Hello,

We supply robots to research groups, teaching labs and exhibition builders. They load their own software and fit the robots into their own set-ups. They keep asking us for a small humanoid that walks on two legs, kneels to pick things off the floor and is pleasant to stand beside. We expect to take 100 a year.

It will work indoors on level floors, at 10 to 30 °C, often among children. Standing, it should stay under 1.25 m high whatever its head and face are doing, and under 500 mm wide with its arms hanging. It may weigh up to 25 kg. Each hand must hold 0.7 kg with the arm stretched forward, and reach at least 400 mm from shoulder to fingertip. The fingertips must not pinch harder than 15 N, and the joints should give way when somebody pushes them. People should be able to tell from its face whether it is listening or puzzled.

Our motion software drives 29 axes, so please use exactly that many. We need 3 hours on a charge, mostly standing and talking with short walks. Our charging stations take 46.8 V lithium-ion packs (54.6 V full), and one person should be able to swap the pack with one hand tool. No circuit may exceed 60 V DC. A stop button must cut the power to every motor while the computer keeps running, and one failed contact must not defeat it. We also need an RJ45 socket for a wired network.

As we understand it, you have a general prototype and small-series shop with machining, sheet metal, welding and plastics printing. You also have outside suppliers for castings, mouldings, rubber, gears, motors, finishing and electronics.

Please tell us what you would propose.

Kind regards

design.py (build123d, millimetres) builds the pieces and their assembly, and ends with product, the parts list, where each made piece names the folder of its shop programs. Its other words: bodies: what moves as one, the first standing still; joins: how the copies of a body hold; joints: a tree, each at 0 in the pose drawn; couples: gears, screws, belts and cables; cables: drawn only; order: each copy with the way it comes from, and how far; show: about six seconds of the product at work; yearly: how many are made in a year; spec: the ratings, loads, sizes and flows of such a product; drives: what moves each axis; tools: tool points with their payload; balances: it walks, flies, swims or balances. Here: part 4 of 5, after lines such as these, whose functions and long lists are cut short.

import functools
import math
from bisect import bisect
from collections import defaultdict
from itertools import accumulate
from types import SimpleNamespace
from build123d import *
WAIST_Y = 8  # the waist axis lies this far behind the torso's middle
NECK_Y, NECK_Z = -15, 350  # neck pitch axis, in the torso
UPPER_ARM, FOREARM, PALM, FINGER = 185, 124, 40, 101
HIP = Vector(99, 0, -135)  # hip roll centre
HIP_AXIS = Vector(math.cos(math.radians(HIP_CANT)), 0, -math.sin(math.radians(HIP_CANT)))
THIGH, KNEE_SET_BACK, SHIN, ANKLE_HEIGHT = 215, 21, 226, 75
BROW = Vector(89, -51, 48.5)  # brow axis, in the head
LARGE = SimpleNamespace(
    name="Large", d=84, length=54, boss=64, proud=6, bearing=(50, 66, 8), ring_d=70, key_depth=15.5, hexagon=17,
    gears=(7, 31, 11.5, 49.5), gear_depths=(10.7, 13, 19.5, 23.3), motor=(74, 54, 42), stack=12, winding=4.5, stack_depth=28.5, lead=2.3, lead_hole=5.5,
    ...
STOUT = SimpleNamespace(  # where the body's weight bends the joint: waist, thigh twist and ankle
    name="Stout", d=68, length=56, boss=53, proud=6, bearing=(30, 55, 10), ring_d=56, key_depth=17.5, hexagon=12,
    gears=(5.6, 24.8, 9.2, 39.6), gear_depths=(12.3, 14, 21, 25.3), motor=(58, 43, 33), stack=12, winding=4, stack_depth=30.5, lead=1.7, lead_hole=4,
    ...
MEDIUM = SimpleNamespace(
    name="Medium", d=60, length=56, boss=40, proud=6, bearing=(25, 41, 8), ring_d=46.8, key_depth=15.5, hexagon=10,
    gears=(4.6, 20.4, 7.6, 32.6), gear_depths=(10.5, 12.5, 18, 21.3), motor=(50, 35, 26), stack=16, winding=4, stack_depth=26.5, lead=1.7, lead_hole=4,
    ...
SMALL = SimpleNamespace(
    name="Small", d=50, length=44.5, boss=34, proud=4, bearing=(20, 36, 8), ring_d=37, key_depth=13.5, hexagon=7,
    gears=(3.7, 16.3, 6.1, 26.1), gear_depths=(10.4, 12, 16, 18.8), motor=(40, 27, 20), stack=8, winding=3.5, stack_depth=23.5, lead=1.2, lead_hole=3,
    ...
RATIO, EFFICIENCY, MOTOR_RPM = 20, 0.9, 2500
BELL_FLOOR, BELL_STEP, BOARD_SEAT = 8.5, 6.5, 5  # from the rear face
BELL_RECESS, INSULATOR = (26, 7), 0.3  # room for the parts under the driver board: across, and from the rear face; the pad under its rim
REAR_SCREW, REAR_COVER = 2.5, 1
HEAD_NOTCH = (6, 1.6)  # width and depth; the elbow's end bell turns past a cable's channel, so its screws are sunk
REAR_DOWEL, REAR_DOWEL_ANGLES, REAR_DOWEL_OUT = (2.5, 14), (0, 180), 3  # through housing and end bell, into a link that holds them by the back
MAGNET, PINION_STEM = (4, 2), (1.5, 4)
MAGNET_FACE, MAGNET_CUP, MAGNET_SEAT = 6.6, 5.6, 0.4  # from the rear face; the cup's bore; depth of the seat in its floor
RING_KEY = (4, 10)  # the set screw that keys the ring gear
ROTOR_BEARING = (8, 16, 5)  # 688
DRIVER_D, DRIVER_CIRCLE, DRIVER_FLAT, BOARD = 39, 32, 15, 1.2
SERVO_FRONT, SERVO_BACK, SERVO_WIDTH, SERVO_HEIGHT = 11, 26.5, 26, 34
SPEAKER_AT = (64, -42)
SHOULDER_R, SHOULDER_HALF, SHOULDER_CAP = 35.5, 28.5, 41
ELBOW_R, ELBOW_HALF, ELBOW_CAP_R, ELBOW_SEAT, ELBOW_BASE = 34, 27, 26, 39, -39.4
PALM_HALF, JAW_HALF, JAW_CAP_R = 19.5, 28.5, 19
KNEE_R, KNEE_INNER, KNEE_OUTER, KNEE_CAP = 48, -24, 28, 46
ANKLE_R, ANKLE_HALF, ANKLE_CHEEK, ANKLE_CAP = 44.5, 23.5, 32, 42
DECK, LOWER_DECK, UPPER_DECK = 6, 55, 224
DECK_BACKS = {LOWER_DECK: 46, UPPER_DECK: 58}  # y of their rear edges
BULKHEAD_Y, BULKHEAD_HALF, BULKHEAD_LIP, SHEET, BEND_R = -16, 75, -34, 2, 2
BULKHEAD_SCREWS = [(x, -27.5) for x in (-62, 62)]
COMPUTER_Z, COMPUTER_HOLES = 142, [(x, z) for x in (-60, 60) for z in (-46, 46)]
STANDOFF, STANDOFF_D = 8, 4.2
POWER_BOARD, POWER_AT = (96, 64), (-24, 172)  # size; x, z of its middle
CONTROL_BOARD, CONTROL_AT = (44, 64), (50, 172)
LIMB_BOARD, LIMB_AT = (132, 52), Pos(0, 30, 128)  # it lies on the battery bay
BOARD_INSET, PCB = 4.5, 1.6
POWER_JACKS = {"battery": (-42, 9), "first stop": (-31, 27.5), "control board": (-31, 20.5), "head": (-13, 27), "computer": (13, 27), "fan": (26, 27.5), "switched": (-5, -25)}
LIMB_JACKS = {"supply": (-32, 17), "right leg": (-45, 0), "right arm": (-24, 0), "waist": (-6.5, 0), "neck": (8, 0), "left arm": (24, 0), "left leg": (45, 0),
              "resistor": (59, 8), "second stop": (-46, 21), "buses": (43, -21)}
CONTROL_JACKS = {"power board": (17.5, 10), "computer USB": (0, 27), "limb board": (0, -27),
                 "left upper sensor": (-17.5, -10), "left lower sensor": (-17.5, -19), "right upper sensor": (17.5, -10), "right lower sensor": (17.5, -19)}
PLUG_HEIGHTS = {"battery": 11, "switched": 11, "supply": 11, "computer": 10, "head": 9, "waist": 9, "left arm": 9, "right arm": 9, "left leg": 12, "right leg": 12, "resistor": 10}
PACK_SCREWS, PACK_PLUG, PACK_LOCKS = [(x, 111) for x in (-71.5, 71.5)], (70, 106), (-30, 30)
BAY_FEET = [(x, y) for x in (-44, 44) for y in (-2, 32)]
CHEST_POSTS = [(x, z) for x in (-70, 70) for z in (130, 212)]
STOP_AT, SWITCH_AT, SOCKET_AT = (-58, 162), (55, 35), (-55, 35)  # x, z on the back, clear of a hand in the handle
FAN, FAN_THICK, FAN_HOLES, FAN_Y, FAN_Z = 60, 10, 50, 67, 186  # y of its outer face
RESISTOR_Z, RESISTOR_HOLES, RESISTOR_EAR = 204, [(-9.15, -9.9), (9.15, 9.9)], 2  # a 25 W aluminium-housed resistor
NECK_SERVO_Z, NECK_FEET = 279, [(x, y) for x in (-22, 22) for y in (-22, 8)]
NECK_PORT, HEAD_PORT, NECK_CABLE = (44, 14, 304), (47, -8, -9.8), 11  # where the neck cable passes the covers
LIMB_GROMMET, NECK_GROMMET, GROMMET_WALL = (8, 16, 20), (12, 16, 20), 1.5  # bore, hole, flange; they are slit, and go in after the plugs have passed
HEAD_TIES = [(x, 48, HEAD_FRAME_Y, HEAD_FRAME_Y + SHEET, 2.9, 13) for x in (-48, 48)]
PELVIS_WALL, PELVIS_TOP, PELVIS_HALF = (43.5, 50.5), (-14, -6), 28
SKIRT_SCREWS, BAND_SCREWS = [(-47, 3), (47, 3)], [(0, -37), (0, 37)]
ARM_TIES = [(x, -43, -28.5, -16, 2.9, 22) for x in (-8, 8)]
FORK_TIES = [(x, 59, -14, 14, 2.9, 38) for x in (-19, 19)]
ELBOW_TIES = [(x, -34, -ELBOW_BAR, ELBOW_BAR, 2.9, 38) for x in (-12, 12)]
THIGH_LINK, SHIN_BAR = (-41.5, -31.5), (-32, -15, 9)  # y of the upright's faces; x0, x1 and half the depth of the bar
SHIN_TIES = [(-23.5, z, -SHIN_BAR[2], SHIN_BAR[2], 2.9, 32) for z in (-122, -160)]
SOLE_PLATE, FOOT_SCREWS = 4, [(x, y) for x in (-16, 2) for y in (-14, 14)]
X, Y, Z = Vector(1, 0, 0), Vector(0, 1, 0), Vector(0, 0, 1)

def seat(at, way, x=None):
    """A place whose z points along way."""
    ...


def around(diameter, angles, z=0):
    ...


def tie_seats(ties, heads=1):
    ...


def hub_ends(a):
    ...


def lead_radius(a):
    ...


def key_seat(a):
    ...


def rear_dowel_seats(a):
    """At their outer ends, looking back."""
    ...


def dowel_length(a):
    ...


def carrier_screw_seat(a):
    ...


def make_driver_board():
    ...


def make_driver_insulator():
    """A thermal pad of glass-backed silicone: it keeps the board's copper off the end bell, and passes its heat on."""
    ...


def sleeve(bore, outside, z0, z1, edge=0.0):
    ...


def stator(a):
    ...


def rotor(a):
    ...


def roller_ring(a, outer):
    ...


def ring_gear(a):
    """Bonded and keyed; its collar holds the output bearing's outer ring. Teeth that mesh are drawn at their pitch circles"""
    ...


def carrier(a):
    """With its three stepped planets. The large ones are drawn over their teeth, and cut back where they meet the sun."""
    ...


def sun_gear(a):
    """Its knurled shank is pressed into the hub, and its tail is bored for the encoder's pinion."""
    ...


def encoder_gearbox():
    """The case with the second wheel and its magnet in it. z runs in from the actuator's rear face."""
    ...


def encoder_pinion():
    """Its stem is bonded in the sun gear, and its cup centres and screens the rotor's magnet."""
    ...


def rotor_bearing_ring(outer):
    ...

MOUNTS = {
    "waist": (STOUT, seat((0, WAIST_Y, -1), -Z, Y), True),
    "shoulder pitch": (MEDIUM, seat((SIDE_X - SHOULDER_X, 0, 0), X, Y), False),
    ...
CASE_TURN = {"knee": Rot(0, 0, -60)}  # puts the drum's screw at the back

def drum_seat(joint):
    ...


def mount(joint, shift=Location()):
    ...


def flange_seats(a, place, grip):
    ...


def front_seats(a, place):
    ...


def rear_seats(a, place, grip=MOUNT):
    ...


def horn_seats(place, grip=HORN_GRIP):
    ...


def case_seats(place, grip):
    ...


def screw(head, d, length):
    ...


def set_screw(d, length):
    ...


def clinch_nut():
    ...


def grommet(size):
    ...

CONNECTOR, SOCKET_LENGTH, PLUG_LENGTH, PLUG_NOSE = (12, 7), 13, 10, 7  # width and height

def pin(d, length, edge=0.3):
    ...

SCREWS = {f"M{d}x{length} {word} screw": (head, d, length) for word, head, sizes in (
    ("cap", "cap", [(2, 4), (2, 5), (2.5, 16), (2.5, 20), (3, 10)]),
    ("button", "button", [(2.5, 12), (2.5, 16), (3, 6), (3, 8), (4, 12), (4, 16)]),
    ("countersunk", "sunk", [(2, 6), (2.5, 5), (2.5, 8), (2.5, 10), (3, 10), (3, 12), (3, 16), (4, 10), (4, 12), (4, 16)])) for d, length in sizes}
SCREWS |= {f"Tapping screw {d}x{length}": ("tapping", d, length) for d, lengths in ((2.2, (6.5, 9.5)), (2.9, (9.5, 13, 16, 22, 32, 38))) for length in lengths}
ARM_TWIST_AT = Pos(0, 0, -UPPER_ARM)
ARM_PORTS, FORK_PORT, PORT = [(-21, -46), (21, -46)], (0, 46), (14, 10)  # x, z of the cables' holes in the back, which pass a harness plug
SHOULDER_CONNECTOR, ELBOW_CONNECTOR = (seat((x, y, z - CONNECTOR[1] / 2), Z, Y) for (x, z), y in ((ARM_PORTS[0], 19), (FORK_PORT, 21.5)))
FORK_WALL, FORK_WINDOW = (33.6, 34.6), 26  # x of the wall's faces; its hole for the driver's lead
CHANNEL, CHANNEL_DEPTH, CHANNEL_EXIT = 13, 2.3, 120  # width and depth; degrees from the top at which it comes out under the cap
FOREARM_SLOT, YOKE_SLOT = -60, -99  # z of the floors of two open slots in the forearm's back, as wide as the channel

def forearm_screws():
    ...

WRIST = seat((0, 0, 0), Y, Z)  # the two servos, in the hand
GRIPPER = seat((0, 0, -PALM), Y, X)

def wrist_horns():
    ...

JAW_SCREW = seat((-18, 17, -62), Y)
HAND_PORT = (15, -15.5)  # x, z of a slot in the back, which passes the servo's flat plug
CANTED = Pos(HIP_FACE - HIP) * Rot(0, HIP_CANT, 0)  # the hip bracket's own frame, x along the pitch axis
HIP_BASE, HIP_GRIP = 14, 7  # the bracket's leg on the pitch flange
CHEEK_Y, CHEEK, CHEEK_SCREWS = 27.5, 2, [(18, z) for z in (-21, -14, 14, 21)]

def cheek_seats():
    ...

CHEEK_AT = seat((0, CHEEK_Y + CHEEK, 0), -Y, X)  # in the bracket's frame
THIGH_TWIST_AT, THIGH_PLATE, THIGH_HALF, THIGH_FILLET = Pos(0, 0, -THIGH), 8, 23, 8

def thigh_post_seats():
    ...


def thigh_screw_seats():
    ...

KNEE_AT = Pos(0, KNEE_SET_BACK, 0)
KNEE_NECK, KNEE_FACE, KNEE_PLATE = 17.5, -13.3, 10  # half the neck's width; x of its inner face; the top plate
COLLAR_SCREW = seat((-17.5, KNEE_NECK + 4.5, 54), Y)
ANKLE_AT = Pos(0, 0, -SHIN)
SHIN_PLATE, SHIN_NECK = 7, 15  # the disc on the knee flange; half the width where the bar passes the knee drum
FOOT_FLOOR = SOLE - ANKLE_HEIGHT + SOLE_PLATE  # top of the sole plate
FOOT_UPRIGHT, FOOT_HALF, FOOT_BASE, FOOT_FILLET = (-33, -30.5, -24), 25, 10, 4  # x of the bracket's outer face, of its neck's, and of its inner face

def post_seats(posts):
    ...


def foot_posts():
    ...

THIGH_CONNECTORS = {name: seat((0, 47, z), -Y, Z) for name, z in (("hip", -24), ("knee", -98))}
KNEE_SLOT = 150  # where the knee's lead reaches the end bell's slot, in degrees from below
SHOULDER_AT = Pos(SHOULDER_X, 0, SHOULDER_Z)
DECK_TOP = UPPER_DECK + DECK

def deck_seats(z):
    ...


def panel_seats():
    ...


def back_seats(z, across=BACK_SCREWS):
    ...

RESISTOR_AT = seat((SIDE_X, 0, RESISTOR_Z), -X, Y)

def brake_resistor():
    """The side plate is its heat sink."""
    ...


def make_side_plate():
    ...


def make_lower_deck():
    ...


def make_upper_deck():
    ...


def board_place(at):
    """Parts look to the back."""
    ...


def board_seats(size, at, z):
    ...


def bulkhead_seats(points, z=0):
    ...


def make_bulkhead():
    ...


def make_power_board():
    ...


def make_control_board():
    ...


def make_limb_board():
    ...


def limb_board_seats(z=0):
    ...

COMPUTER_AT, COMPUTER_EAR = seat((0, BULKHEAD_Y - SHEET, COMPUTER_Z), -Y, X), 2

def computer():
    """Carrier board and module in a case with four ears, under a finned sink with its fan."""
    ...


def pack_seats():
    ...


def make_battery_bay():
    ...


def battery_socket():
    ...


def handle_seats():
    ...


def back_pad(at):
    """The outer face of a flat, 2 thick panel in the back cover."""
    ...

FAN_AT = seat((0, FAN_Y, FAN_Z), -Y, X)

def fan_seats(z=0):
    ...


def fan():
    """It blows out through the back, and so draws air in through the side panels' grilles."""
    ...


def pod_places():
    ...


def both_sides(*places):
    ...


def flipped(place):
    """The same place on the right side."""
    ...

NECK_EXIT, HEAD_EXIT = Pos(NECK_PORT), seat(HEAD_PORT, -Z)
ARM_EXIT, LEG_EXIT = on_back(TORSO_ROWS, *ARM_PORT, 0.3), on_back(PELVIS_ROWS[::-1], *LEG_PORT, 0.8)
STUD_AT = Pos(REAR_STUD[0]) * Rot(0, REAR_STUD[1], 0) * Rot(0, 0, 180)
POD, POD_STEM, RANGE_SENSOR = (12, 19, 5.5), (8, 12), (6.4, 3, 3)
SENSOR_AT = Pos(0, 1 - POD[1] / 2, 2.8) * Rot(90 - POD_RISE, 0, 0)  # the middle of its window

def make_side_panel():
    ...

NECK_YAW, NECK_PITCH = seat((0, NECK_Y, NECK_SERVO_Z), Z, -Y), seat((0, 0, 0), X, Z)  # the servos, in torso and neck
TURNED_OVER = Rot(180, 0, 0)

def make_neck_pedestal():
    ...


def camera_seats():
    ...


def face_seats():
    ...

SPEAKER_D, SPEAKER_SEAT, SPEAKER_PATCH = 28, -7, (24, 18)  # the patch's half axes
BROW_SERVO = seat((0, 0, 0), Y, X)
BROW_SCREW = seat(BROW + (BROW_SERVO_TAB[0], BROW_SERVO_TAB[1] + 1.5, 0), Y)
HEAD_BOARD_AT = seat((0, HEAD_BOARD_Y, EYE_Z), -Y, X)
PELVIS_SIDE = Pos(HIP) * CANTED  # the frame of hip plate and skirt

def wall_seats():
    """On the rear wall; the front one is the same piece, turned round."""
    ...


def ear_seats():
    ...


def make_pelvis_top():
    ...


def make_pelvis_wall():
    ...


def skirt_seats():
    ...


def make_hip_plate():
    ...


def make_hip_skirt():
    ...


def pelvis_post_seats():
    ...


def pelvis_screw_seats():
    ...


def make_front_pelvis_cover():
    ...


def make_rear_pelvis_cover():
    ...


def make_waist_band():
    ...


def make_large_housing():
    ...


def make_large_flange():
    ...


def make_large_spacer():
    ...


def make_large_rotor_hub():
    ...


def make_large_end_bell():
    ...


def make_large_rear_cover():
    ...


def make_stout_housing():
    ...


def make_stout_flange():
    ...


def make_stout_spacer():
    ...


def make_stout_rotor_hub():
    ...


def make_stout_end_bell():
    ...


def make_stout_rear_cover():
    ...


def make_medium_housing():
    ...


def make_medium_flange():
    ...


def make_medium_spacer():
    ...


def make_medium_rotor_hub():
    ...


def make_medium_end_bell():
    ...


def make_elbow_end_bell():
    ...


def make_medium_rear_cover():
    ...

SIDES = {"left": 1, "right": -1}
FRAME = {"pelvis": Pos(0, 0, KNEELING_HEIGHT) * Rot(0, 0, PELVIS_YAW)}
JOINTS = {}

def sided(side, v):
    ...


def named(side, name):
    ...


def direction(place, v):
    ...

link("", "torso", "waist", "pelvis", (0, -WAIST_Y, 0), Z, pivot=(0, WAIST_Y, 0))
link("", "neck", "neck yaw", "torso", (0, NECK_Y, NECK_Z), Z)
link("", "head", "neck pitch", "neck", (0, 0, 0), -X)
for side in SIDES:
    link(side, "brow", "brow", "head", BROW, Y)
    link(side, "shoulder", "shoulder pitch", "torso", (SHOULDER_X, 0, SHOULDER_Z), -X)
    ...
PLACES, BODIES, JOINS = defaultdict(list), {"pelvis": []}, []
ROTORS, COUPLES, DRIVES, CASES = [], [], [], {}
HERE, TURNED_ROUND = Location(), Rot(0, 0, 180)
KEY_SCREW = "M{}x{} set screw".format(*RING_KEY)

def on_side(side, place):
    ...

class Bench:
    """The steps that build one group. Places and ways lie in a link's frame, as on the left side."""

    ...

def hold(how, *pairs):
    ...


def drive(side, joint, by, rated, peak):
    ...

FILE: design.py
def actuator(side, joint, covered=True):
    """Builds one actuator from its back. Without a cover, it gets two dowels for the link that carries and closes it. The elbow's is closed by its fork."""
    (a, place, on_moving), j = MOUNTS[joint], JOINTS[named(side, joint)]
    case, out = (j.moves, j.on) if on_moving else (j.on, j.moves)
    at = (FRAME[j.moves] if on_moving else j.rest) * on_side(side, place * CASE_TURN.get(joint, HERE))
    flange_at = (j.rest if on_moving else FRAME[j.moves]) * on_side(side, place)
    spin, back = f"{named(side, joint)} rotor", direction(at, -Z)
    bench, output, shaft = (Bench(f"{joint} {part}", case, side) for part in ("actuator", "output", "rotor shaft"))

    def put(to, *parts, way=back):
        names = [to.copy(piece if piece[0].isupper() else f"{a.name} {piece}", spot, on) for piece, spot, on in parts]
        to.steps.append({"put": names, **({"from": way, "travel": a.length} if to.steps else {})})
        return names

    def put_group(part):
        bench.steps += [{"group": part.name, "steps": part.steps}, {"put": [f"@{part.name}"], "from": back, "travel": a.length + 10}]

    [shell] = put(bench, ("housing", at, case))
    [hub_flange] = put(output, ("flange", flange_at, out))
    outer, inner = put(output, ("output bearing outer ring", at, case), ("output bearing inner ring", flange_at, out), way=-back)
    put(output, ("spacer", flange_at, out), way=-back)
    dowels = put(output, *[("dowel", flange_at * p, out) for p in around(a.flange_circle, a.dowel_angles, a.proud - dowel_length(a) / 2 - 1)], way=-back)
    put_group(output)
    ring, planets = put(bench, ("ring gear", at, case), ("planet carrier", flange_at, out))
    put(bench, ("M{}x{} countersunk screw".format(*a.carrier_screw), flange_at * carrier_screw_seat(a), out), way=-back)
    put(bench, (KEY_SCREW, at * key_seat(a), case), way=direction(at, X))
    [coils] = put(bench, ("stator", at, case))
    [core] = put(shaft, ("rotor hub", at, spin))
    [magnets] = put(shaft, ("rotor", at, spin))
    [sun] = put(shaft, ("sun gear", at, spin), way=-back)
    seats = []
    for k in (1, 0):
        spot = at * Pos(0, 0, hub_ends(a)[1] + k * ROTOR_BEARING[2])
        race, core_ring = put(shaft, ("Rotor bearing outer ring", spot, spin), ("Rotor bearing inner ring", spot, case))
        hold("glue", (race, core))
        seats.append(core_ring)
    put_group(shaft)
    [spigot] = put(bench, ("Elbow end bell" if joint == "elbow" else "end bell", at, case))
    rear = at * Pos(0, 0, -a.length)
    gearbox, pinion = put(bench, ("Encoder gearbox", rear, case), ("Encoder pinion", rear, spin))
    [magnet] = put(bench, ("Encoder magnet", rear * Pos(0, 0, MAGNET_FACE), spin))
    board = at * Pos(0, 0, BOARD_SEAT - a.length) * TURNED_OVER
    put(bench, ("Driver insulator", board * Pos(0, 0, -INSULATOR), case))
    put(bench, ("Driver board", board, case))
    put(bench, *[("M2x4 cap screw", board * p, case) for p in around(DRIVER_CIRCLE, (90, 270), BOARD)])
    if joint == "elbow":
        put(bench, *[("M2.5x12 button screw", p, case) for p in rear_seats(a, at, -HEAD_NOTCH[1])])
    elif covered:
        put(bench, ("rear cover", at * Pos(0, 0, -a.length - REAR_COVER), case))
        put(bench, *[("M2.5x12 button screw", p, case) for p in rear_seats(a, at, REAR_COVER)])
    else:
        hold("press", *[(dowel, shell) for dowel in put(bench, *[("Rear dowel", at * p * TURNED_OVER, case) for p in rear_dowel_seats(a)])])
    hold("press", *[(dowel, hub_flange) for dowel in dowels], (planets, hub_flange), (sun, core))
    hold("glue", (outer, shell), (inner, hub_flange), (ring, shell), (coils, shell), (magnets, core), (pinion, sun), (magnet, pinion), (gearbox, spigot), *[(core_ring, spigot) for core_ring in seats])
    ROTORS.append({"name": spin, "type": "hinge", "on": case, "moves": spin, "at": at.position, "axis": j.axis})
    COUPLES.append({"follows": spin, "drive": named(side, joint), "ratio": -RATIO if on_moving else RATIO, "between": [sun, planets], "unit": True})
    drive(side, joint, [coils, magnets], *(t * RATIO * EFFICIENCY for t in a.torque))
    bench.housing, CASES[named(side, joint)] = shell, (a, case, at)
    return bench


def servo(bench, joint, place, way, kind="Servo", peak=3):
    """place lies in the frame of the link that moves, at rest."""
    j = JOINTS[named(bench.side, joint)]
    on_moving = joint == "wrist"
    frames = [(j.rest, j.on), (FRAME[j.moves], j.moves)][:: -1 if on_moving else 1]
    names = [bench.copy(f"{kind} {part}", frame * on_side(bench.side, place), on) for part, (frame, on) in zip(("case", "output"), frames)]
    bench.step(names, way, 45)
    drive(bench.side, joint, names, peak / 3, peak)
    return names


def cover_pair(bench, name, ties, screw_name, heads=1, link=None, right=HERE, connector=None):
    front, rear = (f"* {face} {name}" if right is None else f"{face.capitalize()} {name}" for face in ("front", "rear"))
    covers = [bench.put(front, -Y, 70, link=link, right=right)]
    if connector:
        back = Bench(f"rear {name}", link or bench.link, bench.side)
        covers.append(back.put(rear, right=right))
        connectors(back, covers[1], connector)
        bench.group(back, Y, 70, link)
    else:
        covers.append(bench.put(rear, Y, 70, link=link, right=right))
    bench.screws(screw_name, tie_seats(ties, heads), link, 60)
    return covers


def grommets(bench, cover, piece, *places):
    hold("snap", *[(bench.put(piece, direction(p, Z), 12, p), cover) for p in places])


def connectors(bench, cover, *places):
    for p in places:
        hold("snap", (bench.put("Harness socket", direction(p, Z), 10, p), cover))
        bench.put("Harness plug", direction(p, X), 20, p)


def hand(side):
    bench = Bench("hand", "hand", side)
    bench.put("* wrist block")
    for joint, place in (("wrist", WRIST), ("gripper", GRIPPER)):
        servo(bench, joint, WRIST if joint == "wrist" else Pos(0, 0, PALM) * place, -Y)
    bench.screws("M2.5x8 countersunk screw", [p for place in (WRIST, GRIPPER) for p in case_seats(place, PALM_HALF - SERVO_HEIGHT / 2)])
    fixed = bench.put("* fixed jaw", -Z)
    bench.screws("Tapping screw 2.9x16", [JAW_SCREW])
    hold("glue", (bench.put("Jaw liner", Y, at=Pos(0, 0, -PALM) * TURNED_ROUND), fixed))
    jaw = Bench("jaw", "jaw", side)
    moving = jaw.put("Moving jaw")
    hold("glue", (jaw.put("Jaw liner", -X), moving))
    bench.group(jaw, (1, 0, -0.3), link="jaw")
    for s in (-1, 1):
        horn = seat((0, 0, 0), Y * s, X)
        bench.screws("M2x5 cap screw", horn_seats(horn), "jaw")
        hold("snap", (bench.put("Gripper cap", Y * s, 20, horn * Pos(0, 0, JAW_HALF + 0.2), "jaw"), moving))
    return bench

def arm(robot, side):
    robot.side = side
    yoke = robot.put("Shoulder yoke", X, link="shoulder", right=Rot(0, 180, 0))
    robot.screws("M3x10 countersunk screw", flange_seats(*mount("shoulder pitch"), 5), "shoulder")

    upper = Bench("upper arm", "upper arm", side)
    upper.put("Upper arm link", right=HERE)
    twist = actuator(side, "arm twist", covered=False)
    upper.group(twist, -Z)
    screws = upper.screws("M2.5x16 cap screw", rear_seats(*mount("arm twist", ARM_TWIST_AT)))
    upper.steps[-1] = {"put": screws, "path": [direction(FRAME[upper.body()], v) for v in ((0, 0, 20), (0, 70, 0))]}  # from behind, under the cup
    hold("press", (upper.put("Arm seam ring", -Z, 20, ARM_TWIST_AT), twist.housing))
    upper.group(actuator(side, "shoulder roll"), Y)
    upper.screws("M3x10 countersunk screw", front_seats(*mount("shoulder roll")))
    _, rear = cover_pair(upper, "upper arm cover", ARM_TIES, "Tapping screw 2.9x22", right=None, connector=SHOULDER_CONNECTOR)
    hold("snap", (upper.put("Rear shoulder cap", Y, 20, seat((0, SHOULDER_HALF, 0), Y, X)), rear))
    robot.group(upper, Y, 110, "upper arm")
    robot.screws("M3x10 countersunk screw", flange_seats(*mount("shoulder roll"), 4), "shoulder")
    hold("snap", (robot.put("Front shoulder cap", -Y, 20, seat((0, -SHOULDER_HALF, 0), -Y, X), "shoulder"), yoke))

    robot.put("Elbow yoke", -Z, 20, link="elbow fork")
    robot.screws("M3x16 countersunk screw", flange_seats(*mount("arm twist"), 10), "elbow fork")
    twist = actuator(side, "forearm twist", covered=False)
    hold("press", (twist.put("Forearm seam ring", Z, 20), twist.housing))
    elbow = Bench("elbow", "elbow", side)
    elbow.put("Elbow link")
    elbow.group(twist, -Z, 20)
    elbow.screws("M2.5x10 countersunk screw", flange_seats(*mount("forearm twist"), 6))
    elbow.group(actuator(side, "elbow"), -X)
    elbow.screws("M3x10 countersunk screw", front_seats(*mount("elbow")))
    cover_pair(elbow, "elbow drum cover", ELBOW_TIES, "Tapping screw 2.9x38")
    robot.group(elbow, -X, 20, "elbow fork")
    robot.screws("M3x10 countersunk screw", flange_seats(*mount("elbow"), 4), "elbow fork")
    covers = cover_pair(robot, "elbow fork cover", FORK_TIES, "Tapping screw 2.9x38", link="elbow fork", connector=ELBOW_CONNECTOR)
    for s in (-1, 1):
        cap = robot.put("Elbow cap", X * s, 15, seat((s * ELBOW_SEAT, 0, 0), X * s, Z), "elbow fork")
        hold("snap", *[(cap, cover) for cover in covers])
    robot.put("Forearm cover", -Z, link="forearm", right=HERE)
    yoke = robot.put("Wrist yoke", -Z, 20, link="forearm", right=HERE)
    robot.screws("M2.5x16 cap screw", rear_seats(*mount("forearm twist")), "forearm", 40)
    robot.screws("Tapping screw 2.2x6.5", forearm_screws(), "forearm")
    robot.group(hand(side), -Z, 40, "hand")
    for turn, horn in zip((HERE, TURNED_ROUND), wrist_horns()):
        robot.screws("M2x5 cap screw", horn_seats(horn), "forearm")
        hold("glue", (robot.put("Wrist plug", direction(horn, Z), 10, turn, "forearm", turn), yoke))
    robot.side = ""


def leg(robot, side):
    robot.side = side
    robot.put("* hip bracket", HIP_AXIS, at=CANTED, link="hip")
    robot.screws("M4x12 countersunk screw", flange_seats(*mount("hip pitch"), HIP_GRIP), "hip")
    robot.group(actuator(side, "hip roll", covered=False), Y, link="hip")
    robot.screws("M4x10 countersunk screw", front_seats(*mount("hip roll")), "hip")
    robot.put("* hip drum", Y, 80, link="hip")
    robot.screws("M3x10 countersunk screw", [drum_seat("hip roll")], "hip")
    robot.put("Hip cheek", Y, 20, CANTED * CHEEK_AT, "hip", flipped(CANTED * seat((0, CHEEK_Y, 0), Y, X)))
    robot.screws("M2.5x16 button screw", rear_seats(*mount("hip roll"), CHEEK), "hip")
    robot.screws("M3x8 button screw", [CANTED * p for p in cheek_seats()], "hip")

    thigh = Bench("thigh", "thigh", side)
    thigh.put("Thigh link", right=HERE)
    thigh.group(actuator(side, "thigh twist", covered=False), -Z)
    thigh.screws("M2.5x20 cap screw", rear_seats(*mount("thigh twist", THIGH_TWIST_AT), THIGH_PLATE))
    robot.group(thigh, -Y, 40, "thigh")
    robot.screws("M4x16 countersunk screw", flange_seats(*mount("hip roll"), THIGH_LINK[1] - THIGH_LINK[0]), "thigh")
    robot.put("Front thigh cover", -Y, 70, link="thigh", right=HERE)
    robot.screws("Tapping screw 2.9x22", thigh_post_seats(), "thigh", 100)

    rear = Bench("thigh back", "thigh", side)
    connectors(rear, rear.put("Rear thigh cover", right=HERE), *THIGH_CONNECTORS.values())
    robot.group(rear, Y, 70, "thigh")
    robot.screws("M3x10 cap screw", thigh_screw_seats(), "thigh", 30)

    knee = Bench("knee", "knee", side)
    knee.put("* knee link")
    knee.put("* collar", Z)
    knee.screws("M3x10 countersunk screw", [COLLAR_SCREW])
    robot.group(knee, -Z, 25, "knee")
    robot.screws("M4x16 countersunk screw", flange_seats(*mount("thigh twist"), KNEE_PLATE), "knee")
    robot.group(actuator(side, "knee"), X, link="knee")
    robot.screws("M4x10 countersunk screw", front_seats(*mount("knee", KNEE_AT)), "knee")
    drum = robot.put("* knee drum", X, 70, KNEE_AT, "knee")
    robot.screws("M3x10 countersunk screw", [KNEE_AT * drum_seat("knee")], "knee")
    hold("snap", (robot.put("Outer knee cap", X, 20, KNEE_AT * seat((KNEE_OUTER, 0, 0), X, Z), "knee"), drum))

    shin = Bench("shin", "shin", side)
    bar = shin.put("Shin link")
    shin.group(actuator(side, "ankle"), X)
    shin.screws("M3x10 countersunk screw", front_seats(*mount("ankle", ANKLE_AT)))
    shin.put("Ankle drum", X, at=ANKLE_AT)
    shin.screws("M3x10 countersunk screw", [ANKLE_AT * drum_seat("ankle")])
    hold("glue", (shin.put("* shin guard", -Y), bar))
    cover_pair(shin, "shin cover", SHIN_TIES, "Tapping screw 2.9x32", -1, right=None)
    foot = Bench("foot frame", "foot", side)
    foot.put("Foot bracket")
    plate = foot.put("Sole plate", -Z, 20, Pos(0, 0, FOOT_FLOOR - SOLE_PLATE), right=Pos(0, 0, FOOT_FLOOR) * Rot(0, 180, 0))
    foot.screws("M4x12 button screw", post_seats(FOOT_SCREWS))
    shin.group(foot, -X, 20, "foot")
    shin.screws("M4x16 countersunk screw", flange_seats(*mount("ankle"), FOOT_UPRIGHT[2] - FOOT_UPRIGHT[0]), "foot")
    shin.put("Instep", (0, -1, 1), link="foot", right=HERE)
    cheeks = {}
    for s in (1, -1):
        shin.side, shin.link = "", named(side, "foot")
        cheeks[s] = shin.put(f"{'Left' if s > 0 else 'Right'} foot cover", X * s)
        shin.side, shin.link = side, "shin"
    shin.screws("Tapping screw 2.9x13", post_seats(foot_posts()), "foot")
    hold("glue", (shin.put("Sole", -Z, 20, Pos(0, 0, -ANKLE_HEIGHT), "foot", Pos(0, 0, -ANKLE_HEIGHT)), plate))
    for s, piece in ((1, "Outer ankle cap"), (-1, "Inner ankle cap")):
        hold("snap", (shin.put(piece, X * s, 15, seat((s * ANKLE_CHEEK, 0, 0), X * s, Z), "foot"), cheeks[s * SIDES[side]]))
    robot.group(shin, -X, 15, "shin")
    robot.screws("M4x12 countersunk screw", flange_seats(*mount("knee"), SHIN_PLATE), "shin")
    hold("snap", (robot.put("Inner knee cap", -X, 20, seat((KNEE_INNER - 0.6, 0, 0), -X, Z), "shin"), bar))
    robot.side = ""


def pelvis(robot):
    robot.put("Pelvis top")
    for turn in (TURNED_ROUND, HERE):
        robot.put("Pelvis wall", direction(turn, Y), 20, turn)
        robot.screws("M4x16 countersunk screw", [turn * p for p in wall_seats()])
    robot.put("Waist band", Z, 100)
    robot.screws("M3x6 button screw", [Pos(x, y, PELVIS_TOP[1] + 2) for x, y in BAND_SCREWS])
    robot.group(actuator("", "waist", covered=False), Z)
    robot.screws("M4x12 countersunk screw", flange_seats(*mount("waist", Pos(0, -WAIST_Y, 0)), 8))
    robot.put("Front pelvis cover", -Y)
    robot.screws("Tapping screw 2.9x13", pelvis_post_seats())
    for side in SIDES:
        hip = Bench("hip", "pelvis", side)
        hip.put("Hip plate", at=PELVIS_SIDE)
        hip.group(actuator(side, "hip pitch"), -HIP_AXIS)
        hip.screws("M4x10 countersunk screw", front_seats(*mount("hip pitch", Pos(HIP))))
        robot.side = side
        robot.group(hip, HIP_AXIS)
        robot.screws("M4x12 countersunk screw", [PELVIS_SIDE * p for p in ear_seats()])
        robot.put("Hip skirt", HIP_AXIS, 25, PELVIS_SIDE)
        robot.screws("M2.5x5 countersunk screw", [PELVIS_SIDE * p for p in skirt_seats()])
        robot.side = ""
    rear = Bench("pelvis back", "pelvis")
    grommets(rear, rear.put("Rear pelvis cover"), "Limb grommet", LEG_EXIT, flipped(LEG_EXIT))
    robot.group(rear, Y, 60)
    robot.screws("M3x8 button screw", pelvis_screw_seats())


def battery():
    pack = Bench("battery", "torso")
    case = pack.put("Battery case")
    hold("glue", (pack.put("Battery plug", -Y, 25), case))
    hold("glue", (pack.put("Cell block", Y, 90), case))
    pack.put("Battery lid", Y, 20)
    pack.screws("Tapping screw 2.9x9.5", pack_seats())
    return pack


def torso(robot):
    robot.link = "torso"
    robot.put("Lower deck", Z, 20)
    robot.screws("M2.5x16 cap screw", rear_seats(*mount("waist")))

    tray = Bench("electronics", "torso")
    plate = tray.put("Bulkhead")
    boards = {"Power board": (POWER_BOARD, POWER_AT), "Control board": (CONTROL_BOARD, CONTROL_AT)}
    posts = [tray.copy("Standoff", tray.world(p), "torso") for board in boards.values() for p in board_seats(*board, -STANDOFF)]
    tray.step(posts, -Y, 15)
    hold("press", *[(post, plate) for post in posts])
    hold("press", *[(nut, plate) for nut in tray.screws("Clinch nut", bulkhead_seats(COMPUTER_HOLES, COMPUTER_Z))])
    tray.put("Computer", -Y, at=COMPUTER_AT)
    tray.screws("M3x6 button screw", [COMPUTER_AT * Pos(x, y, COMPUTER_EAR) for x, y in COMPUTER_HOLES])
    for name, board in boards.items():
        tray.put(name, Y, 20, board_place(board[1]))
        tray.screws("M3x6 button screw", board_seats(*board, PCB))
    tray.put("Upper deck", Z, 20)
    tray.screws("M3x6 button screw", [seat((x, y, UPPER_DECK - SHEET), -Z) for x, y in BULKHEAD_SCREWS])
    bay = Bench("battery bay", "torso")
    rails = bay.put("Battery bay")
    hold("glue", (bay.put("Battery socket", -Y, 20), rails))
    robot.group(bay, Z, 20)
    robot.screws("M3x8 button screw", [Pos(x, y, LOWER_DECK + DECK + 3) for x, y in BAY_FEET])
    robot.put("Limb board", Z, 30, LIMB_AT)
    robot.screws("Tapping screw 2.9x9.5", limb_board_seats(PCB))
    robot.group(tray, -Y, 90)
    robot.screws("M3x6 button screw", [Pos(x, y, LOWER_DECK + DECK + SHEET) for x, y in BULKHEAD_SCREWS])

    for side in SIDES:
        flank = Bench("side plate", "torso", side)
        flank.put("Side plate")
        if side == "left":
            flank.put("Brake resistor", -X, 20, RESISTOR_AT)
            flank.screws("M3x6 button screw", [RESISTOR_AT * Pos(x, y, RESISTOR_EAR) for x, y in RESISTOR_HOLES])
        flank.group(actuator(side, "shoulder pitch"), -X)
        flank.screws("M3x10 countersunk screw", front_seats(*mount("shoulder pitch", SHOULDER_AT)))
        robot.side = side
        robot.group(flank, X)
        robot.screws("M3x10 countersunk screw", deck_seats(LOWER_DECK))
        robot.screws("M3x12 countersunk screw", deck_seats(UPPER_DECK))
        robot.put("Side panel", X, 30)
        robot.screws("M2x6 countersunk screw", panel_seats())
        robot.side = ""

    pedestal = Bench("neck pedestal", "torso")
    pedestal.put("Neck pedestal")
    servo(pedestal, "neck yaw", Pos(0, -NECK_Y, -NECK_Z) * NECK_YAW, Z)
    pedestal.screws("M2.5x8 countersunk screw", case_seats(NECK_YAW * TURNED_OVER, 2.5), travel=40)
    robot.group(pedestal, Z)
    robot.screws("M3x8 button screw", [Pos(x, y, DECK_TOP + 3) for x, y in NECK_FEET])
    robot.put("Handle", Y)
    robot.screws("M4x16 button screw", handle_seats())

    chest = Bench("chest", "torso")
    cover = chest.put("Chest cover")
    for place in both_sides(*pod_places()):
        pod = Bench(f"range sensor {len(PLACES['Sensor pod']) + 1}", "torso")
        shell = pod.put("Sensor pod", at=place)
        hold("glue", (pod.put("Range sensor", direction(place * SENSOR_AT, Z), 12, place * SENSOR_AT), shell), (shell, cover))
        chest.group(pod, direction(place, Z), 12)
    robot.group(chest, -Y, 100)
    robot.screws("Tapping screw 2.9x9.5", bulkhead_seats(CHEST_POSTS))
    back = Bench("back", "torso")
    cover = back.put("Back cover")
    for at, parts in ((STOP_AT, ("Stop button", "Stop button nut", "Stop button contacts")), (SWITCH_AT, ("Power switch", "Power switch nut")), (SOCKET_AT, ("Network socket", "Network socket nut"))):
        for k, piece in enumerate(parts):
            back.put(piece, direction(back_pad(at), -Z if k else Z), 40, back_pad(at))
    hold("glue", *[(back.put("Rear stud", direction(p, Z), 12, p), cover) for p in both_sides(STUD_AT)])
    back.put("Fan", -Y, 20, FAN_AT)
    back.screws("Tapping screw 2.9x16", fan_seats(FAN_THICK))
    grommets(back, cover, "Limb grommet", ARM_EXIT, flipped(ARM_EXIT))
    grommets(back, cover, "Neck grommet", NECK_EXIT)
    robot.group(back, Y, 100)
    robot.screws("M3x10 cap screw", [p for z in DECK_BACKS for p in back_seats(z)], travel=45)
    robot.group(battery(), Y, 100)
    robot.screws("M3x10 cap screw", back_seats(LOWER_DECK, PACK_LOCKS), travel=45)


def head(robot):
    robot.link = "neck"
    robot.put("Neck", Z, 20)
    robot.screws("M2x5 cap screw", horn_seats(Pos(0, -NECK_Y, -NECK_Z) * NECK_YAW), travel=45)
    servo(robot, "neck pitch", NECK_PITCH, Z)
    robot.screws("M2.5x8 countersunk screw", case_seats(NECK_PITCH * TURNED_OVER, 2.5))
    robot.link = "head"
    robot.put("Head frame", Z, 30)
    robot.screws("M2x4 cap screw", [p for turn in (HERE, TURNED_OVER) for p in horn_seats(NECK_PITCH * turn, SHEET)])
    robot.put("Stereo camera", -Y, 20)
    robot.screws("M3x6 button screw", camera_seats())

    face = Bench("face", "head")
    shell = face.put("Head shell")
    grommets(face, shell, "Neck grommet", HEAD_EXIT)
    face.put("Head board", -Y, 20, HEAD_BOARD_AT)
    face.put("Light guide", -Y, 20)
    face.put("Face plate", -Y, 20)
    face.screws("Tapping screw 2.2x9.5", face_seats())
    for side in SIDES:
        face.side = side
        hold("glue", (face.put("Speaker", Z, 8, Pos(*SPEAKER_AT, SPEAKER_SEAT)), shell), (face.put("* head bumper", (1, 0, 1), 20), shell))
        face.put("* brow", (1, 0, 1), 30, link="brow")
        names = servo(face, "brow", BROW_SERVO, Y, "Brow servo", 0.2)
        face.steps[-1] = {"put": names, "path": [direction(FRAME["head"], sided(side, v)) for v in ((0, 7, 0), (-9, 0, 0), (0, 9, 0), (0, 50, -15))]}
        face.screws("Tapping screw 2.2x6.5", [BROW_SCREW])
    robot.group(face, -Y, 90)
    robot.put("Head rear cover", Y)
    robot.screws("Tapping screw 2.9x13", tie_seats(HEAD_TIES), travel=60)


ROBOT = Bench("robot", "pelvis")
pelvis(ROBOT)
torso(ROBOT)
head(ROBOT)
for side in SIDES:
    arm(ROBOT, side)
    leg(ROBOT, side)


# ================================================================ cables
def cable(d, points):
    """points: (body, place); it leaves each along the line between its neighbours."""
    spots = [p for _, p in points]
    ways = [(spots[min(k + 1, len(spots) - 1)] - spots[max(k - 1, 0)]).normalized() for k in range(len(spots))]
    return {"d": d, "finish": "black rubber", "through": [[on, p, way] for (on, p), way in zip(points, ways)]}


JACKS = {name: board_place(at) * Pos(x, y, PCB) for at, jacks in ((POWER_AT, POWER_JACKS), (CONTROL_AT, CONTROL_JACKS)) for name, (x, y) in jacks.items()}
JACKS |= {name: LIMB_AT * Pos(x, y, PCB) for name, (x, y) in LIMB_JACKS.items()}


def route(side, *steps):
    """Points that follow a link's name lie in its frame, as on the left side. A plug is that of a joint's driver, and a jack stands on a board in the torso."""
    points = []
    for step in steps:
        if isinstance(step, str) and step.endswith(" jack"):
            name, on = named(side, step[:-5]), "torso"
            height = PLUG_HEIGHTS.get(name, 5)
            points += [(on, (FRAME[on] * JACKS[name] * Pos(0, 0, height + lead)).position) for lead in ((12, 0) if points else (0, 12))]
        elif isinstance(step, str) and step.endswith(" plug"):
            a, on, at = CASES.get(step[:-5]) or CASES[named(side, step[:-5])]
            points.append((on, (at * Pos(7, 0, -a.length - 1)).position))
        elif isinstance(step, str):
            on = step if step in FRAME else named(side, step)
        else:
            points.append((on, (FRAME[on] * Pos(sided(side, step))).position))
    return points


def round_axis(place, *points):
    """Points given as x, radius and degrees from below."""
    return [(place * Rot(a, 0, 0) * Pos(x, 0, -r)).position for x, r, a in points]


def through(place, *heights):
    """Points on a place's axis."""
    return [(place * Pos(0, 0, z)).position for z in heights]


def into_slot(angle):
    return [(19, 43.7, angle), (29, 43.6, angle), (32, 40, angle), (32, 30, angle), (32, 16, angle - 20)]


def into_pod(place):
    return [*[(place * Pos(0, y, z)).position for y, z in ((2, -9), (1.5, -2), (-2, 1.7))], *through(place * SENSOR_AT, -RANGE_SENSOR[2])]


def wires(connector, end):
    """Where the wires enter a connector's plug (1), or leave its socket (-1)."""
    return (connector * Pos(PLUG_LENGTH if end > 0 else -SOCKET_LENGTH, 0, CONNECTOR[1] / 2)).position


def corrugated(d, points, rib=2.4, pitch=3.6):
    """A sleeve and its ribs, which are wound on it like a thread."""
    path = Edge.make_spline([p for _, p in points])
    count, across, turns = round(4 * path.length / pitch), Z, []
    for k in range(count + 1):
        at, way = path @ (k / count), path % (k / count)
        across = way.cross(across).normalized()
        turns.append((min(points, key=lambda p: (p[1] - at).length)[0], at + across * (d - rib) / 2))
    return [cable(d - rib, points), cable(rib, turns)]


# Pulled taut at the worst corner of their joints' ranges, the loops need 267 at the shoulder, 152 at the arm twist, 176 at the elbow, 68 at the wrist
# and 212 at the hip. They are at least 290, 166, 187, 75 and 235 long.
def limb_cables(side):
    """One trunk to a limb, with a connector at shoulder and elbow, or at hip and knee. Each driver hangs on a short lead, spliced into the trunk."""
    (in_x, port_z), (out_x, _) = ARM_PORTS
    hip, knee = THIGH_CONNECTORS.values()
    arm_tee, fork_tee, forearm_tee, knee_tee = (0, -13, -51), (-36.4, 0.5, 17), (0, 26.2, -84), round_axis(KNEE_AT, (10, 43, 200))
    channel, under_cover = -FORK_WALL[1] - CHANNEL_DEPTH / 2, SMALL.d / 2 + 1.2
    way_out = round_axis(HERE, *[(-37.3, r, 180 - CHANNEL_EXIT) for r in (22, 28, 34)])
    elbow_sleeve = ("forearm", (16, 36, -24), (10, 35.5, -35), (4, 34.5, -46))
    wrist_sleeve = ("forearm", (4, 37, -97.5), (12, 43, -105), "hand", (19, 43.5, 2), (19, 40, -11), (16.5, 31.5, -16))
    runs = [
        (6, "arm jack", (30, 27, 185), (59, 37, 206), *through(ARM_EXIT, -8, 3), (84, 92, 215), (77, 107, 235), (61, 96, 272), (81, 68, 287), (101, 61, 269), (104, 81, 228),
         "upper arm", (-27, 74, -44), (in_x, 40, port_z), wires(SHOULDER_CONNECTOR, 1)),
        (3, "arm jack", (25, 31, 180), (22, 30, 212), (18, 28, 240), (24, 8, 261), "shoulder pitch plug"),
        (3, "upper arm", wires(SHOULDER_CONNECTOR, -1), (in_x, 2, port_z), (-15, -9.5, -48), arm_tee, (14, -6.5, -50), (out_x, 8, port_z - 1), (out_x, 22, port_z)),
        (2, "upper arm", arm_tee, (5, -7, -52), "arm twist plug"),
        (2, "upper arm", arm_tee, (0, 0, -47.5), (0, 12, -38.5), (0, 21.5, -33.3), (0, 27, -31.5), (0, 29.8, -25.5), (5, 29.3, -15.5), "shoulder roll plug"),
        (6, "upper arm", (out_x, 22, port_z), (out_x, 36, port_z), (13, 51, -49), (-2, 57, -63), (-4, 57, -87), "elbow fork", (-12, 74, 67), (-2, 63, 47), (0, 38, FORK_PORT[1]), wires(ELBOW_CONNECTOR, 1)),
        (2, "elbow fork", wires(ELBOW_CONNECTOR, -1), (-3, 3.5, 45.5), (-11, 1.5, 44), (-26.5, 0.5, 39), (-33.8, 0, 34.5), (channel, 0, 28), (channel, 0, 22), fork_tee, (-38, 3, 8), (-38.5, 10, -3), *way_out[:2]),
        (2, "elbow fork", fork_tee, (-38.5, -5, 12), (-40, -12, 1), (-41.5, -6, -8), (-40.5, 4, -4.5), "elbow plug"),  # it winds up in the cap
        (5, "elbow fork", *way_out[1:], (-35, 51, -26), (-11, 66, -19), "elbow", (16, 42, 26), (22, 39, 0), *elbow_sleeve, (0, 29.5, -55)),
        (2, "forearm", (0, 29.5, -55), (0, under_cover + 0.3, FOREARM_SLOT), (0, under_cover, -66), (0, under_cover, -78), forearm_tee, (0, 25.8, -89), (0, 27.5, -93), (1.5, 32, -96), wrist_sleeve[1]),
        (2, "forearm", forearm_tee, (0, 22, -90), (2, 12, -92), (5, 3, -90), "forearm twist plug"),
        (4, *wrist_sleeve, (HAND_PORT[0] + 0.2, 20, HAND_PORT[1]), (HAND_PORT[0] + 0.2, 11, HAND_PORT[1])),
        (3, "hand", (14.8, 11, -18), (14.8, 11, -24), (14, 11, -30), (11, 11, -32)),  # from the wrist servo on to the gripper's
        (7, "leg jack", (55, 26, 180), (84, 15, 178), (91, 12, 133), (89, 18, 89), (86, 12, 71), (63, -2, 57), (51, -3, 36), (45, 3, 17),
         "pelvis", (37, 13, -6), (28, 21, -22), (18, 29, -39), (13.5, 41, -49.5), *through(LEG_EXIT, -6, 3), (14, 87, -47), (31, 101, -31), (55, 95, -27), (69, 78, -47),
         "thigh", (-3, 67, 60), (-1, 54, 23), (0, 49, 11), (0, 45, -1), wires(hip, 1)),
        (3, "pelvis", (28, 21, -22), (18, 20, -31), (8, 14, -41), (9, 8, -50), "hip pitch plug"),
        (4, "thigh", wires(hip, -1), (0, 43.5, -42), (-8, 43, -62), (0, 43.5, -82), wires(knee, 1)),
        (2, "thigh", (0, 43.5, -42), (4, 43, -50), (12, 41, -51), (15, 39, -40), (14, 38, -15), (12, 39, 1), (6, 36, 7), "hip roll plug"),
        (3, "thigh", (0, 43.5, -42), (0, 36, -54), (0, 14, -68), "thigh twist plug"),
        (3, "thigh", wires(knee, -1), (-1, 43, -116), (-5.5, 43, -123.5), (-16.5, 37.5, -132.5), (-15.5, 30.5, -139.5), (-6, 25, -142.5), "knee", (1, 23.5, 71.5), (7, 21.5, 63), (9, 14, 51), *knee_tee),
        (3, "knee", *knee_tee, *round_axis(KNEE_AT, (13, 42.5, KNEE_SLOT + 22), *into_slot(KNEE_SLOT)), "knee plug"),
        # Past the knee link's notch it turns back on itself in the inner cap. As the knee straightens, this bend rolls 60 degrees on and takes up the slack.
        (2.5, "knee", *knee_tee, *round_axis(KNEE_AT, (7, 42, 235), (2, 42.8, 268), (-6, 43.8, 294), (-15, 43.8, 305), (-22, 43.5, 303), (-26.3, 43.3, 292), (-27.5, 43, 279), (-33.5, 39, 267),
                                               *[(-40.6, 33.5, a) for a in range(282, 420, 25)]),
         "shin", *round_axis(HERE, (-40.6, 33.5, 292), (-36, 35.5, 315), (-29.5, 41, 332), (-28, 49.5, 339)), (-27, -14, -56), (-20, -13, -78), (-11, -6, -115), (-10, 0, -165),
         *round_axis(ANKLE_AT, (-10, 46, 180), (-5, 38.5, 180), (8, 36, 180), (21, 35.8, 180), (28.5, 35.7, 160), (32, 35.7, 120), (34.3, 35, 96), (35, 28, 90), (35, 15, 110)), "ankle plug"),
        (2, "upper sensor jack", (52, 16, 196), (62, 4, 218), (66, -10, 230), (70, -33, 250), (73, -27, 283), *into_pod(pod_places()[0])),
        (2, "lower sensor jack", (70, 6, 142), (84, -6, 126), (86, -10, 72), (70, -8, 56), *into_pod(pod_places()[1])),
        *[(1.2, "head", (15 + pole, -65.5, 19), (17 + pole, -64.3, 13), (24 + pole, -64.2, 8), (44, -54 - pole, 2), (SPEAKER_AT[0] - 6, SPEAKER_AT[1] - 3 * pole, -2)) for pole in (-1, 1)],
        (2.4, "head", (14, -65.5, 34), (14, -64.3, 39), (14, -63.8, 44), (15, -57, 48), (40, -30, 55), (66, -26, 50), (BROW.X - 14, -29, BROW.Z)),
    ]
    return [*[cable(d, route(side, *steps)) for d, *steps in runs], *corrugated(10, route(side, *elbow_sleeve)), *corrugated(13, route(side, *wrist_sleeve))]


def motor_leads(a, on, at):
    """Three leads through the end bell, and past the driver board's flat to its top."""
    for angle, pad in ((120, 4.7), (0, 0), (240, -4.7)):
        x, y, _ = Vector(0.58 * a.lead, 0).rotate(Axis.Z, angle) - X * lead_radius(a)
        spots = [(x, y, -a.stack_depth - a.stack - a.winding), (x, y, BOARD_SEAT - 1.5 - a.length), (3 - DRIVER_FLAT, pad, 1.4 - a.length), (-4.4, pad, 3.4 - a.length)]
        yield cable(a.lead, [(on, (at * Pos(p)).position) for p in spots])


def round_cells(z, out=0.0):
    """In the pack: past the last cell's end, to the protection board."""
    r, x, y = 11 + out, 62, 54.4
    return [(x + r, y - 8, z), *[(x + r * math.cos(math.radians(a)), y + r * math.sin(math.radians(a)), z) for a in (0, 45, 90)], (55, y + r, z)]


MAIN_WIRE, POLES = 3.7, (-3.6, 3.6)  # 4 mm2 for the 30 A rail; half the pitch of its plugs
NECK_WAY = ("torso", (26, 32, 226), (28, 34, 256), (29, 26, 283), (34, 17, 292.5), (42, 14.5, 296), *through(NECK_EXIT, -2, 3), (49, 11, 313), (64, 4, 315), (82, 0, 317),
            "head", (90, 10, -22), (78, 4, -16), (62, -2, -17.5), (50, -7, -15.5), *through(HEAD_EXIT, -4), (46, -6, 2))
HEAD_WAY = ((14, 26, 208), *NECK_WAY, (42, -16, 7), (20, -56, 6), (10, -64.2, 10), (4, -64.6, 17), (0, -67, 22))

# Rails
#   46.8 V (39 to 54.6), 30 A peak: battery, fuse and shunt on the power board, its motor switch, then the relay on the limb board, and through
#     a fuse for each limb (leg 15 A, arm and waist 6.3 A) to the 21 driver boards. The controller shares out 28 A among them.
#     From 57.8 V (56 at the least) down to 56.9 the limb board's chopper burns what the joints feed back in the brake resistor. A timer holds it
#     to 24 W on average, and a 3 A fuse clears a shorted switch. From the cells to the limb board the wire is 4 mm2.
#     The power switch closes the enable input of the pack's protection board, so the pack's plug is dead when it is out.
#   12 V, 5 A: step-down on the power board, to the computer and the fan; a second one on the limb board, behind the relay, feeds the six
#     bus servos, whose currents the controller caps at 3 A in all, and the brow servos through a 5 V, 1.5 A step-down on the head board.
#   5 V, 4 A: step-down on the power board, to the control board, the relay's coil and the head board. 3.3 V is made on each board.
# Buses: three CAN buses (left arm and leg, right arm and leg, waist) and the servos' RS-485 go from the control board to the limb board, where
# each limb has one keyed socket. A leg's trunk holds supply and CAN, and an arm's also 12 V and RS-485 for the hand; it is flat where it is
# 3 thick or less. A trunk leaves the torso with its plug through a slit grommet. Each further length is spliced on the bench and laid in before its
# covers close; only a single plug passes a closed port. The last driver of a bus has its jumper closed.
# Each actuator's three motor leads end on its own driver board. This reads both magnets of the encoder, so a joint knows its angle as soon as
# it has power. Range sensors go to the control board, which carries the inertial unit; speakers, microphones, lights and brow servos to the
# head board; camera, head board, control board and network socket to the computer, which runs its own fan.
# There are no brakes. One of the stop button's contacts opens the motor switch, the other the relay; the controller reads the voltage behind each.
# The loops outside, the rolling bend in each knee and a bow inside each thigh give each joint its slack.
# Splices, cable ties, the motor leads' sleeving and the grommets in the limbs' covers are left out
CABLES = [lead for case in CASES.values() for lead in motor_leads(*case)]
CABLES += [c for side in SIDES for c in limb_cables(side)]
CABLES += [cable(d, route("", *steps)) for d, *steps in [
    *[(MAIN_WIRE, "torso", (PACK_PLUG[0], 6, PACK_PLUG[1] + pole), (PACK_PLUG[0] + 1, 22, PACK_PLUG[1] + pole - 1), *round_cells(z)) for pole, z in zip(POLES, (98.3, 102.2))],  # in the pack
    *[(1.2, "torso", (PACK_PLUG[0] + 2.5 + pole, 6, PACK_PLUG[1]), (74.6, 22, 105.5 + pole), *round_cells(105.2, pole)) for pole in (-0.7, 0.7)],  # enable, to the protection board
    *[(MAIN_WIRE, "torso", (PACK_PLUG[0] - 6.2, -14, PACK_PLUG[1] - pole), (55, -14, PACK_PLUG[1] - pole + 1), *way, *through(JACKS["battery"] * Pos(0, pole), 17, 11))
      for pole, way in zip(POLES, ([(42, -13, 117.5), (32, -6.5, 134.5), (22, 22, 139), (19, 36, 170)], [(37, -12.5, 116), (25, -5, 132.5), (13.5, 20, 143), (16, 39, 178)]))],
    *[(1.2, "torso", *through(back_pad(SWITCH_AT) * Pos(4 * pole, 0), -24, -34), (63 + pole, 14, 44), (68 + pole, 14, 60), (85 + pole, -2, 69), (88 + pole, -16, 100), (83, -14 + pole, 124),
       (75, -13.5 + pole, 124), (PACK_PLUG[0] + 3.5 + pole, -14, 116)) for pole in (-0.7, 0.7)],
    *[(MAIN_WIRE, "torso", *through(JACKS["switched"] * Pos(pole, 0), 11, 17), (-20 + pole, 22, 153), (-26 + pole, 35, 161), (-31 + pole, 46, 154), *through(JACKS["supply"] * Pos(pole, 0), 15, 11)) for pole in POLES],
    (4, "control board jack", (20, 16, 188), "power board jack"),
    (4, "limb board jack", (47, 16, 154), "buses jack"),
    (5, "computer jack", (-26, 4, 211), (-14, -8, 209), (-10, -26, 208), (-10, -34, 194)),
    (4, "computer USB jack", (42, 2, 210), (32, -8, 209), (30, -26, 208), (30, -34, 194)),
    (5, "torso", *through(back_pad(SOCKET_AT), -22, -34), (-61, 14, 44), (-66, -2, 59), (-85, -6, 68), (-88, -19, 100), (-85, -32, 134), (-72, -36, 150), (-55, -34, 150)),  # network
    (3, "torso", *through(back_pad(STOP_AT), -34, -44), (-28, 24, 186), "first stop jack"),
    (3, "torso", *through(back_pad(STOP_AT), -34, -39), (-46, 38, 149), "second stop jack"),
    (2.4, "torso", (-FAN / 2, FAN_Y - 5, FAN_Z + 18), (-42, 50, 210), (-50, 26, 204), "fan jack"),
    *[(2, "resistor jack", (72, 30, 172), (86, y, 186), *through(RESISTOR_AT * Pos(math.copysign(22, y), 0), 7.5)) for y in (-20, 28)],
    (4, "waist jack", (-30, 18, 158), (-70, 22, 144), (-85, 22, 122), (-86, 18, 72), (-56, 16, 66), (-14, 10, 65), "waist plug"),
    (4, "neck jack", (6, 26, 214), (3, 28, 262), (3, 20, 272), (3, 12, 272)),  # to the neck yaw servo
    (3, "torso", (3, 12, 272), (8, 26, 274), *NECK_WAY[3:], (30, 12, 12), (8, 20, 4), "neck", (0, 18, -10), (0, 13, -18)),  # on to the neck pitch servo
    (2, "torso", (3, 12, 272), (8, 26, 274), *HEAD_WAY[4:]),  # and to the head board, for the brow servos
    (4, "torso", (-30, -34, 194), (-30, -26, 208), (-24, -6, 209), (8, 22, 211), *NECK_WAY, (56, -6, 20), (62, -19, 26)),  # camera
    (2.4, "head jack", *HEAD_WAY),  # head board
    (2.4, "torso", (10, -34, 194), (10, -26, 208), (12, -6, 209), *HEAD_WAY),  # its USB pair, from the computer
    (NECK_CABLE, *NECK_WAY),  # their sleeve
]]

SHOW = [
    {"move": {"neck yaw": -30, "neck pitch": -14, "left brow": 30, "right brow": 30, "waist": -14, "right shoulder pitch": 28, "right shoulder roll": -14, "right elbow": -38,
              "right gripper": 55, "right forearm twist": 45}, "seconds": 1.3},
    {"move": {"right gripper": 12, "right wrist": 18, "left brow": 0, "right brow": 0}, "seconds": 0.6},
    {"move": {"waist": 22, "neck yaw": 25, "neck pitch": 12, "right shoulder pitch": 55, "right elbow": -10, "right arm twist": -15, "right wrist": -15, "right forearm twist": -30,
              "left shoulder pitch": 105, "left shoulder roll": 6, "left arm twist": -20, "left elbow": -10, "left gripper": 40}, "seconds": 1.5},
    {"move": {"left arm twist": 10, "left wrist": 30, "left forearm twist": 50, "right gripper": 50, "left brow": 55, "right brow": 55}, "seconds": 0.6},
    {"move": {"left arm twist": -35, "left wrist": -30, "left hip pitch": 62, "left hip roll": -12, "left thigh twist": 10, "left knee": -62, "left ankle": -45}, "seconds": 1.2},
    {"move": {name: 0 for name in JOINTS}, "seconds": 1.4},
]


def copies(name, piece):
    return [place * piece for place in PLACES[name]]


if __name__ == "__main__":
    assembly = Compound(children=[
        *copies("Pelvis top", make_pelvis_top()),  # Pelvis top
        *copies("Stout housing", make_stout_housing()),  # Stout housing
        *copies("Stout flange", make_stout_flange()),  # Stout flange
        *copies("Stout output bearing outer ring", roller_ring(STOUT, True)),  # Stout output bearing outer ring
        *copies("Stout output bearing inner ring", roller_ring(STOUT, False)),  # Stout output bearing inner ring
        *copies("Stout spacer", make_stout_spacer()),  # Stout spacer
        *copies("Stout dowel", pin(STOUT.dowel, dowel_length(STOUT))),  # Stout dowel
        *copies("Stout ring gear", ring_gear(STOUT)),  # Stout ring gear
        *copies("Stout planet carrier", carrier(STOUT)),  # Stout planet carrier
        *copies("Stout stator", stator(STOUT)),  # Stout stator
        *copies("Stout rotor hub", make_stout_rotor_hub()),  # Stout rotor hub
        *copies("Stout rotor", rotor(STOUT)),  # Stout rotor
        *copies("Stout sun gear", sun_gear(STOUT)),  # Stout sun gear
        *copies("Stout end bell", make_stout_end_bell()),  # Stout end bell
        *copies("Stout rear cover", make_stout_rear_cover()),  # Stout rear cover
        *copies("Medium housing", make_medium_housing()),  # Medium housing
        *copies("Medium flange", make_medium_flange()),  # Medium flange
        *copies("Medium output bearing outer ring", roller_ring(MEDIUM, True)),  # Medium output bearing outer ring
        *copies("Medium output bearing inner ring", roller_ring(MEDIUM, False)),  # Medium output bearing inner ring
        *copies("Medium spacer", make_medium_spacer()),  # Medium spacer
        *copies("Medium dowel", pin(MEDIUM.dowel, dowel_length(MEDIUM))),  # Medium dowel
        *copies("Medium ring gear", ring_gear(MEDIUM)),  # Medium ring gear
        *copies("Medium planet carrier", carrier(MEDIUM)),  # Medium planet carrier
        *copies("M4x10 set screw", set_screw(*RING_KEY)),  # M4x10 set screw
        *copies("Medium stator", stator(MEDIUM)),  # Medium stator
        *copies("Medium rotor hub", make_medium_rotor_hub()),  # Medium rotor hub
        *copies("Medium rotor", rotor(MEDIUM)),  # Medium rotor
        *copies("Medium sun gear", sun_gear(MEDIUM)),  # Medium sun gear
        *copies("Rotor bearing outer ring", rotor_bearing_ring(True)),  # Rotor bearing outer ring
        *copies("Rotor bearing inner ring", rotor_bearing_ring(False)),  # Rotor bearing inner ring
        *copies("Medium end bell", make_medium_end_bell()),  # Medium end bell
        *copies("Elbow end bell", make_elbow_end_bell()),  # Elbow end bell
        *copies("Encoder gearbox", encoder_gearbox()),  # Encoder gearbox
        *copies("Encoder pinion", encoder_pinion()),  # Encoder pinion
        *copies("Encoder magnet", pin(*MAGNET, 0.15)),  # Encoder magnet
        *copies("Rear dowel", pin(*REAR_DOWEL)),  # Rear dowel
        *copies("Driver insulator", make_driver_insulator()),  # Driver insulator
        *copies("Driver board", make_driver_board()),  # Driver board
        *copies("M2x4 cap screw", screw(*SCREWS["M2x4 cap screw"])),  # M2x4 cap screw
        *copies("M3x12 countersunk screw", screw(*SCREWS["M3x12 countersunk screw"])),  # M3x12 countersunk screw
        *copies("Pelvis wall", make_pelvis_wall()),  # Pelvis wall
        *copies("M4x16 countersunk screw", screw(*SCREWS["M4x16 countersunk screw"])),  # M4x16 countersunk screw
        *copies("Waist band", make_waist_band()),  # Waist band
        *copies("M3x6 button screw", screw(*SCREWS["M3x6 button screw"])),  # M3x6 button screw
        *copies("Front pelvis cover", make_front_pelvis_cover()),  # Front pelvis cover
        *copies("Tapping screw 2.9x13", screw(*SCREWS["Tapping screw 2.9x13"])),  # Tapping screw 2.9x13
        *copies("Hip plate", make_hip_plate()),  # Hip plate
        *copies("Large housing", make_large_housing()),  # Large housing
        *copies("Large flange", make_large_flange()),  # Large flange
        *copies("Large output bearing outer ring", roller_ring(LARGE, True)),  # Large output bearing outer ring
        *copies("Large output bearing inner ring", roller_ring(LARGE, False)),  # Large output bearing inner ring
        *copies("Large spacer", make_large_spacer()),  # Large spacer
        *copies("Large dowel", pin(LARGE.dowel, dowel_length(LARGE))),  # Large dowel
        *copies("Large ring gear", ring_gear(LARGE)),  # Large ring gear
        *copies("Large planet carrier", carrier(LARGE)),  # Large planet carrier
        *copies("Large stator", stator(LARGE)),  # Large stator
        *copies("Large rotor hub", make_large_rotor_hub()),  # Large rotor hub
        *copies("Large rotor", rotor(LARGE)),  # Large rotor
        *copies("Large sun gear", sun_gear(LARGE)),  # Large sun gear
        *copies("Large end bell", make_large_end_bell()),  # Large end bell
        *copies("Large rear cover", make_large_rear_cover()),  # Large rear cover
        *copies("M2.5x12 button screw", screw(*SCREWS["M2.5x12 button screw"])),  # M2.5x12 button screw
        *copies("M4x10 countersunk screw", screw(*SCREWS["M4x10 countersunk screw"])),  # M4x10 countersunk screw
        *copies("M4x12 countersunk screw", screw(*SCREWS["M4x12 countersunk screw"])),  # M4x12 countersunk screw
        *copies("Hip skirt", make_hip_skirt()),  # Hip skirt
        *copies("M2.5x5 countersunk screw", screw(*SCREWS["M2.5x5 countersunk screw"])),  # M2.5x5 countersunk screw
        *copies("Rear pelvis cover", make_rear_pelvis_cover()),  # Rear pelvis cover
        *copies("Limb grommet", grommet(LIMB_GROMMET)),  # Limb grommet
        *copies("M3x8 button screw", screw(*SCREWS["M3x8 button screw"])),  # M3x8 button screw
        *copies("Lower deck", make_lower_deck()),  # Lower deck
        *copies("M2.5x16 cap screw", screw(*SCREWS["M2.5x16 cap screw"])),  # M2.5x16 cap screw
        *copies("Bulkhead", make_bulkhead()),  # Bulkhead
        *copies("Standoff", sleeve(3, STANDOFF_D, 0, STANDOFF)),  # Standoff
        *copies("Clinch nut", clinch_nut()),  # Clinch nut
        *copies("Computer", computer()),  # Computer
        *copies("Power board", make_power_board()),  # Power board
        *copies("Control board", make_control_board()),  # Control board
        *copies("Limb board", make_limb_board()),  # Limb board
        *copies("Brake resistor", brake_resistor()),  # Brake resistor
        *copies("Fan", fan()),  # Fan
        *copies("Upper deck", make_upper_deck()),  # Upper deck
        *copies("Battery bay", make_battery_bay()),  # Battery bay
        *copies("Battery socket", battery_socket()),  # Battery socket
        *copies("Side plate", make_side_plate()),  # Side plate
        *copies("Medium rear cover", make_medium_rear_cover()),  # Medium rear cover
        *copies("M3x10 countersunk screw", screw(*SCREWS["M3x10 countersunk screw"])),  # M3x10 countersunk screw
        *copies("Side panel", make_side_panel()),  # Side panel
        *copies("M2x6 countersunk screw", screw(*SCREWS["M2x6 countersunk screw"])),  # M2x6 countersunk screw
        *copies("Neck pedestal", make_neck_pedestal()),  # Neck pedestal
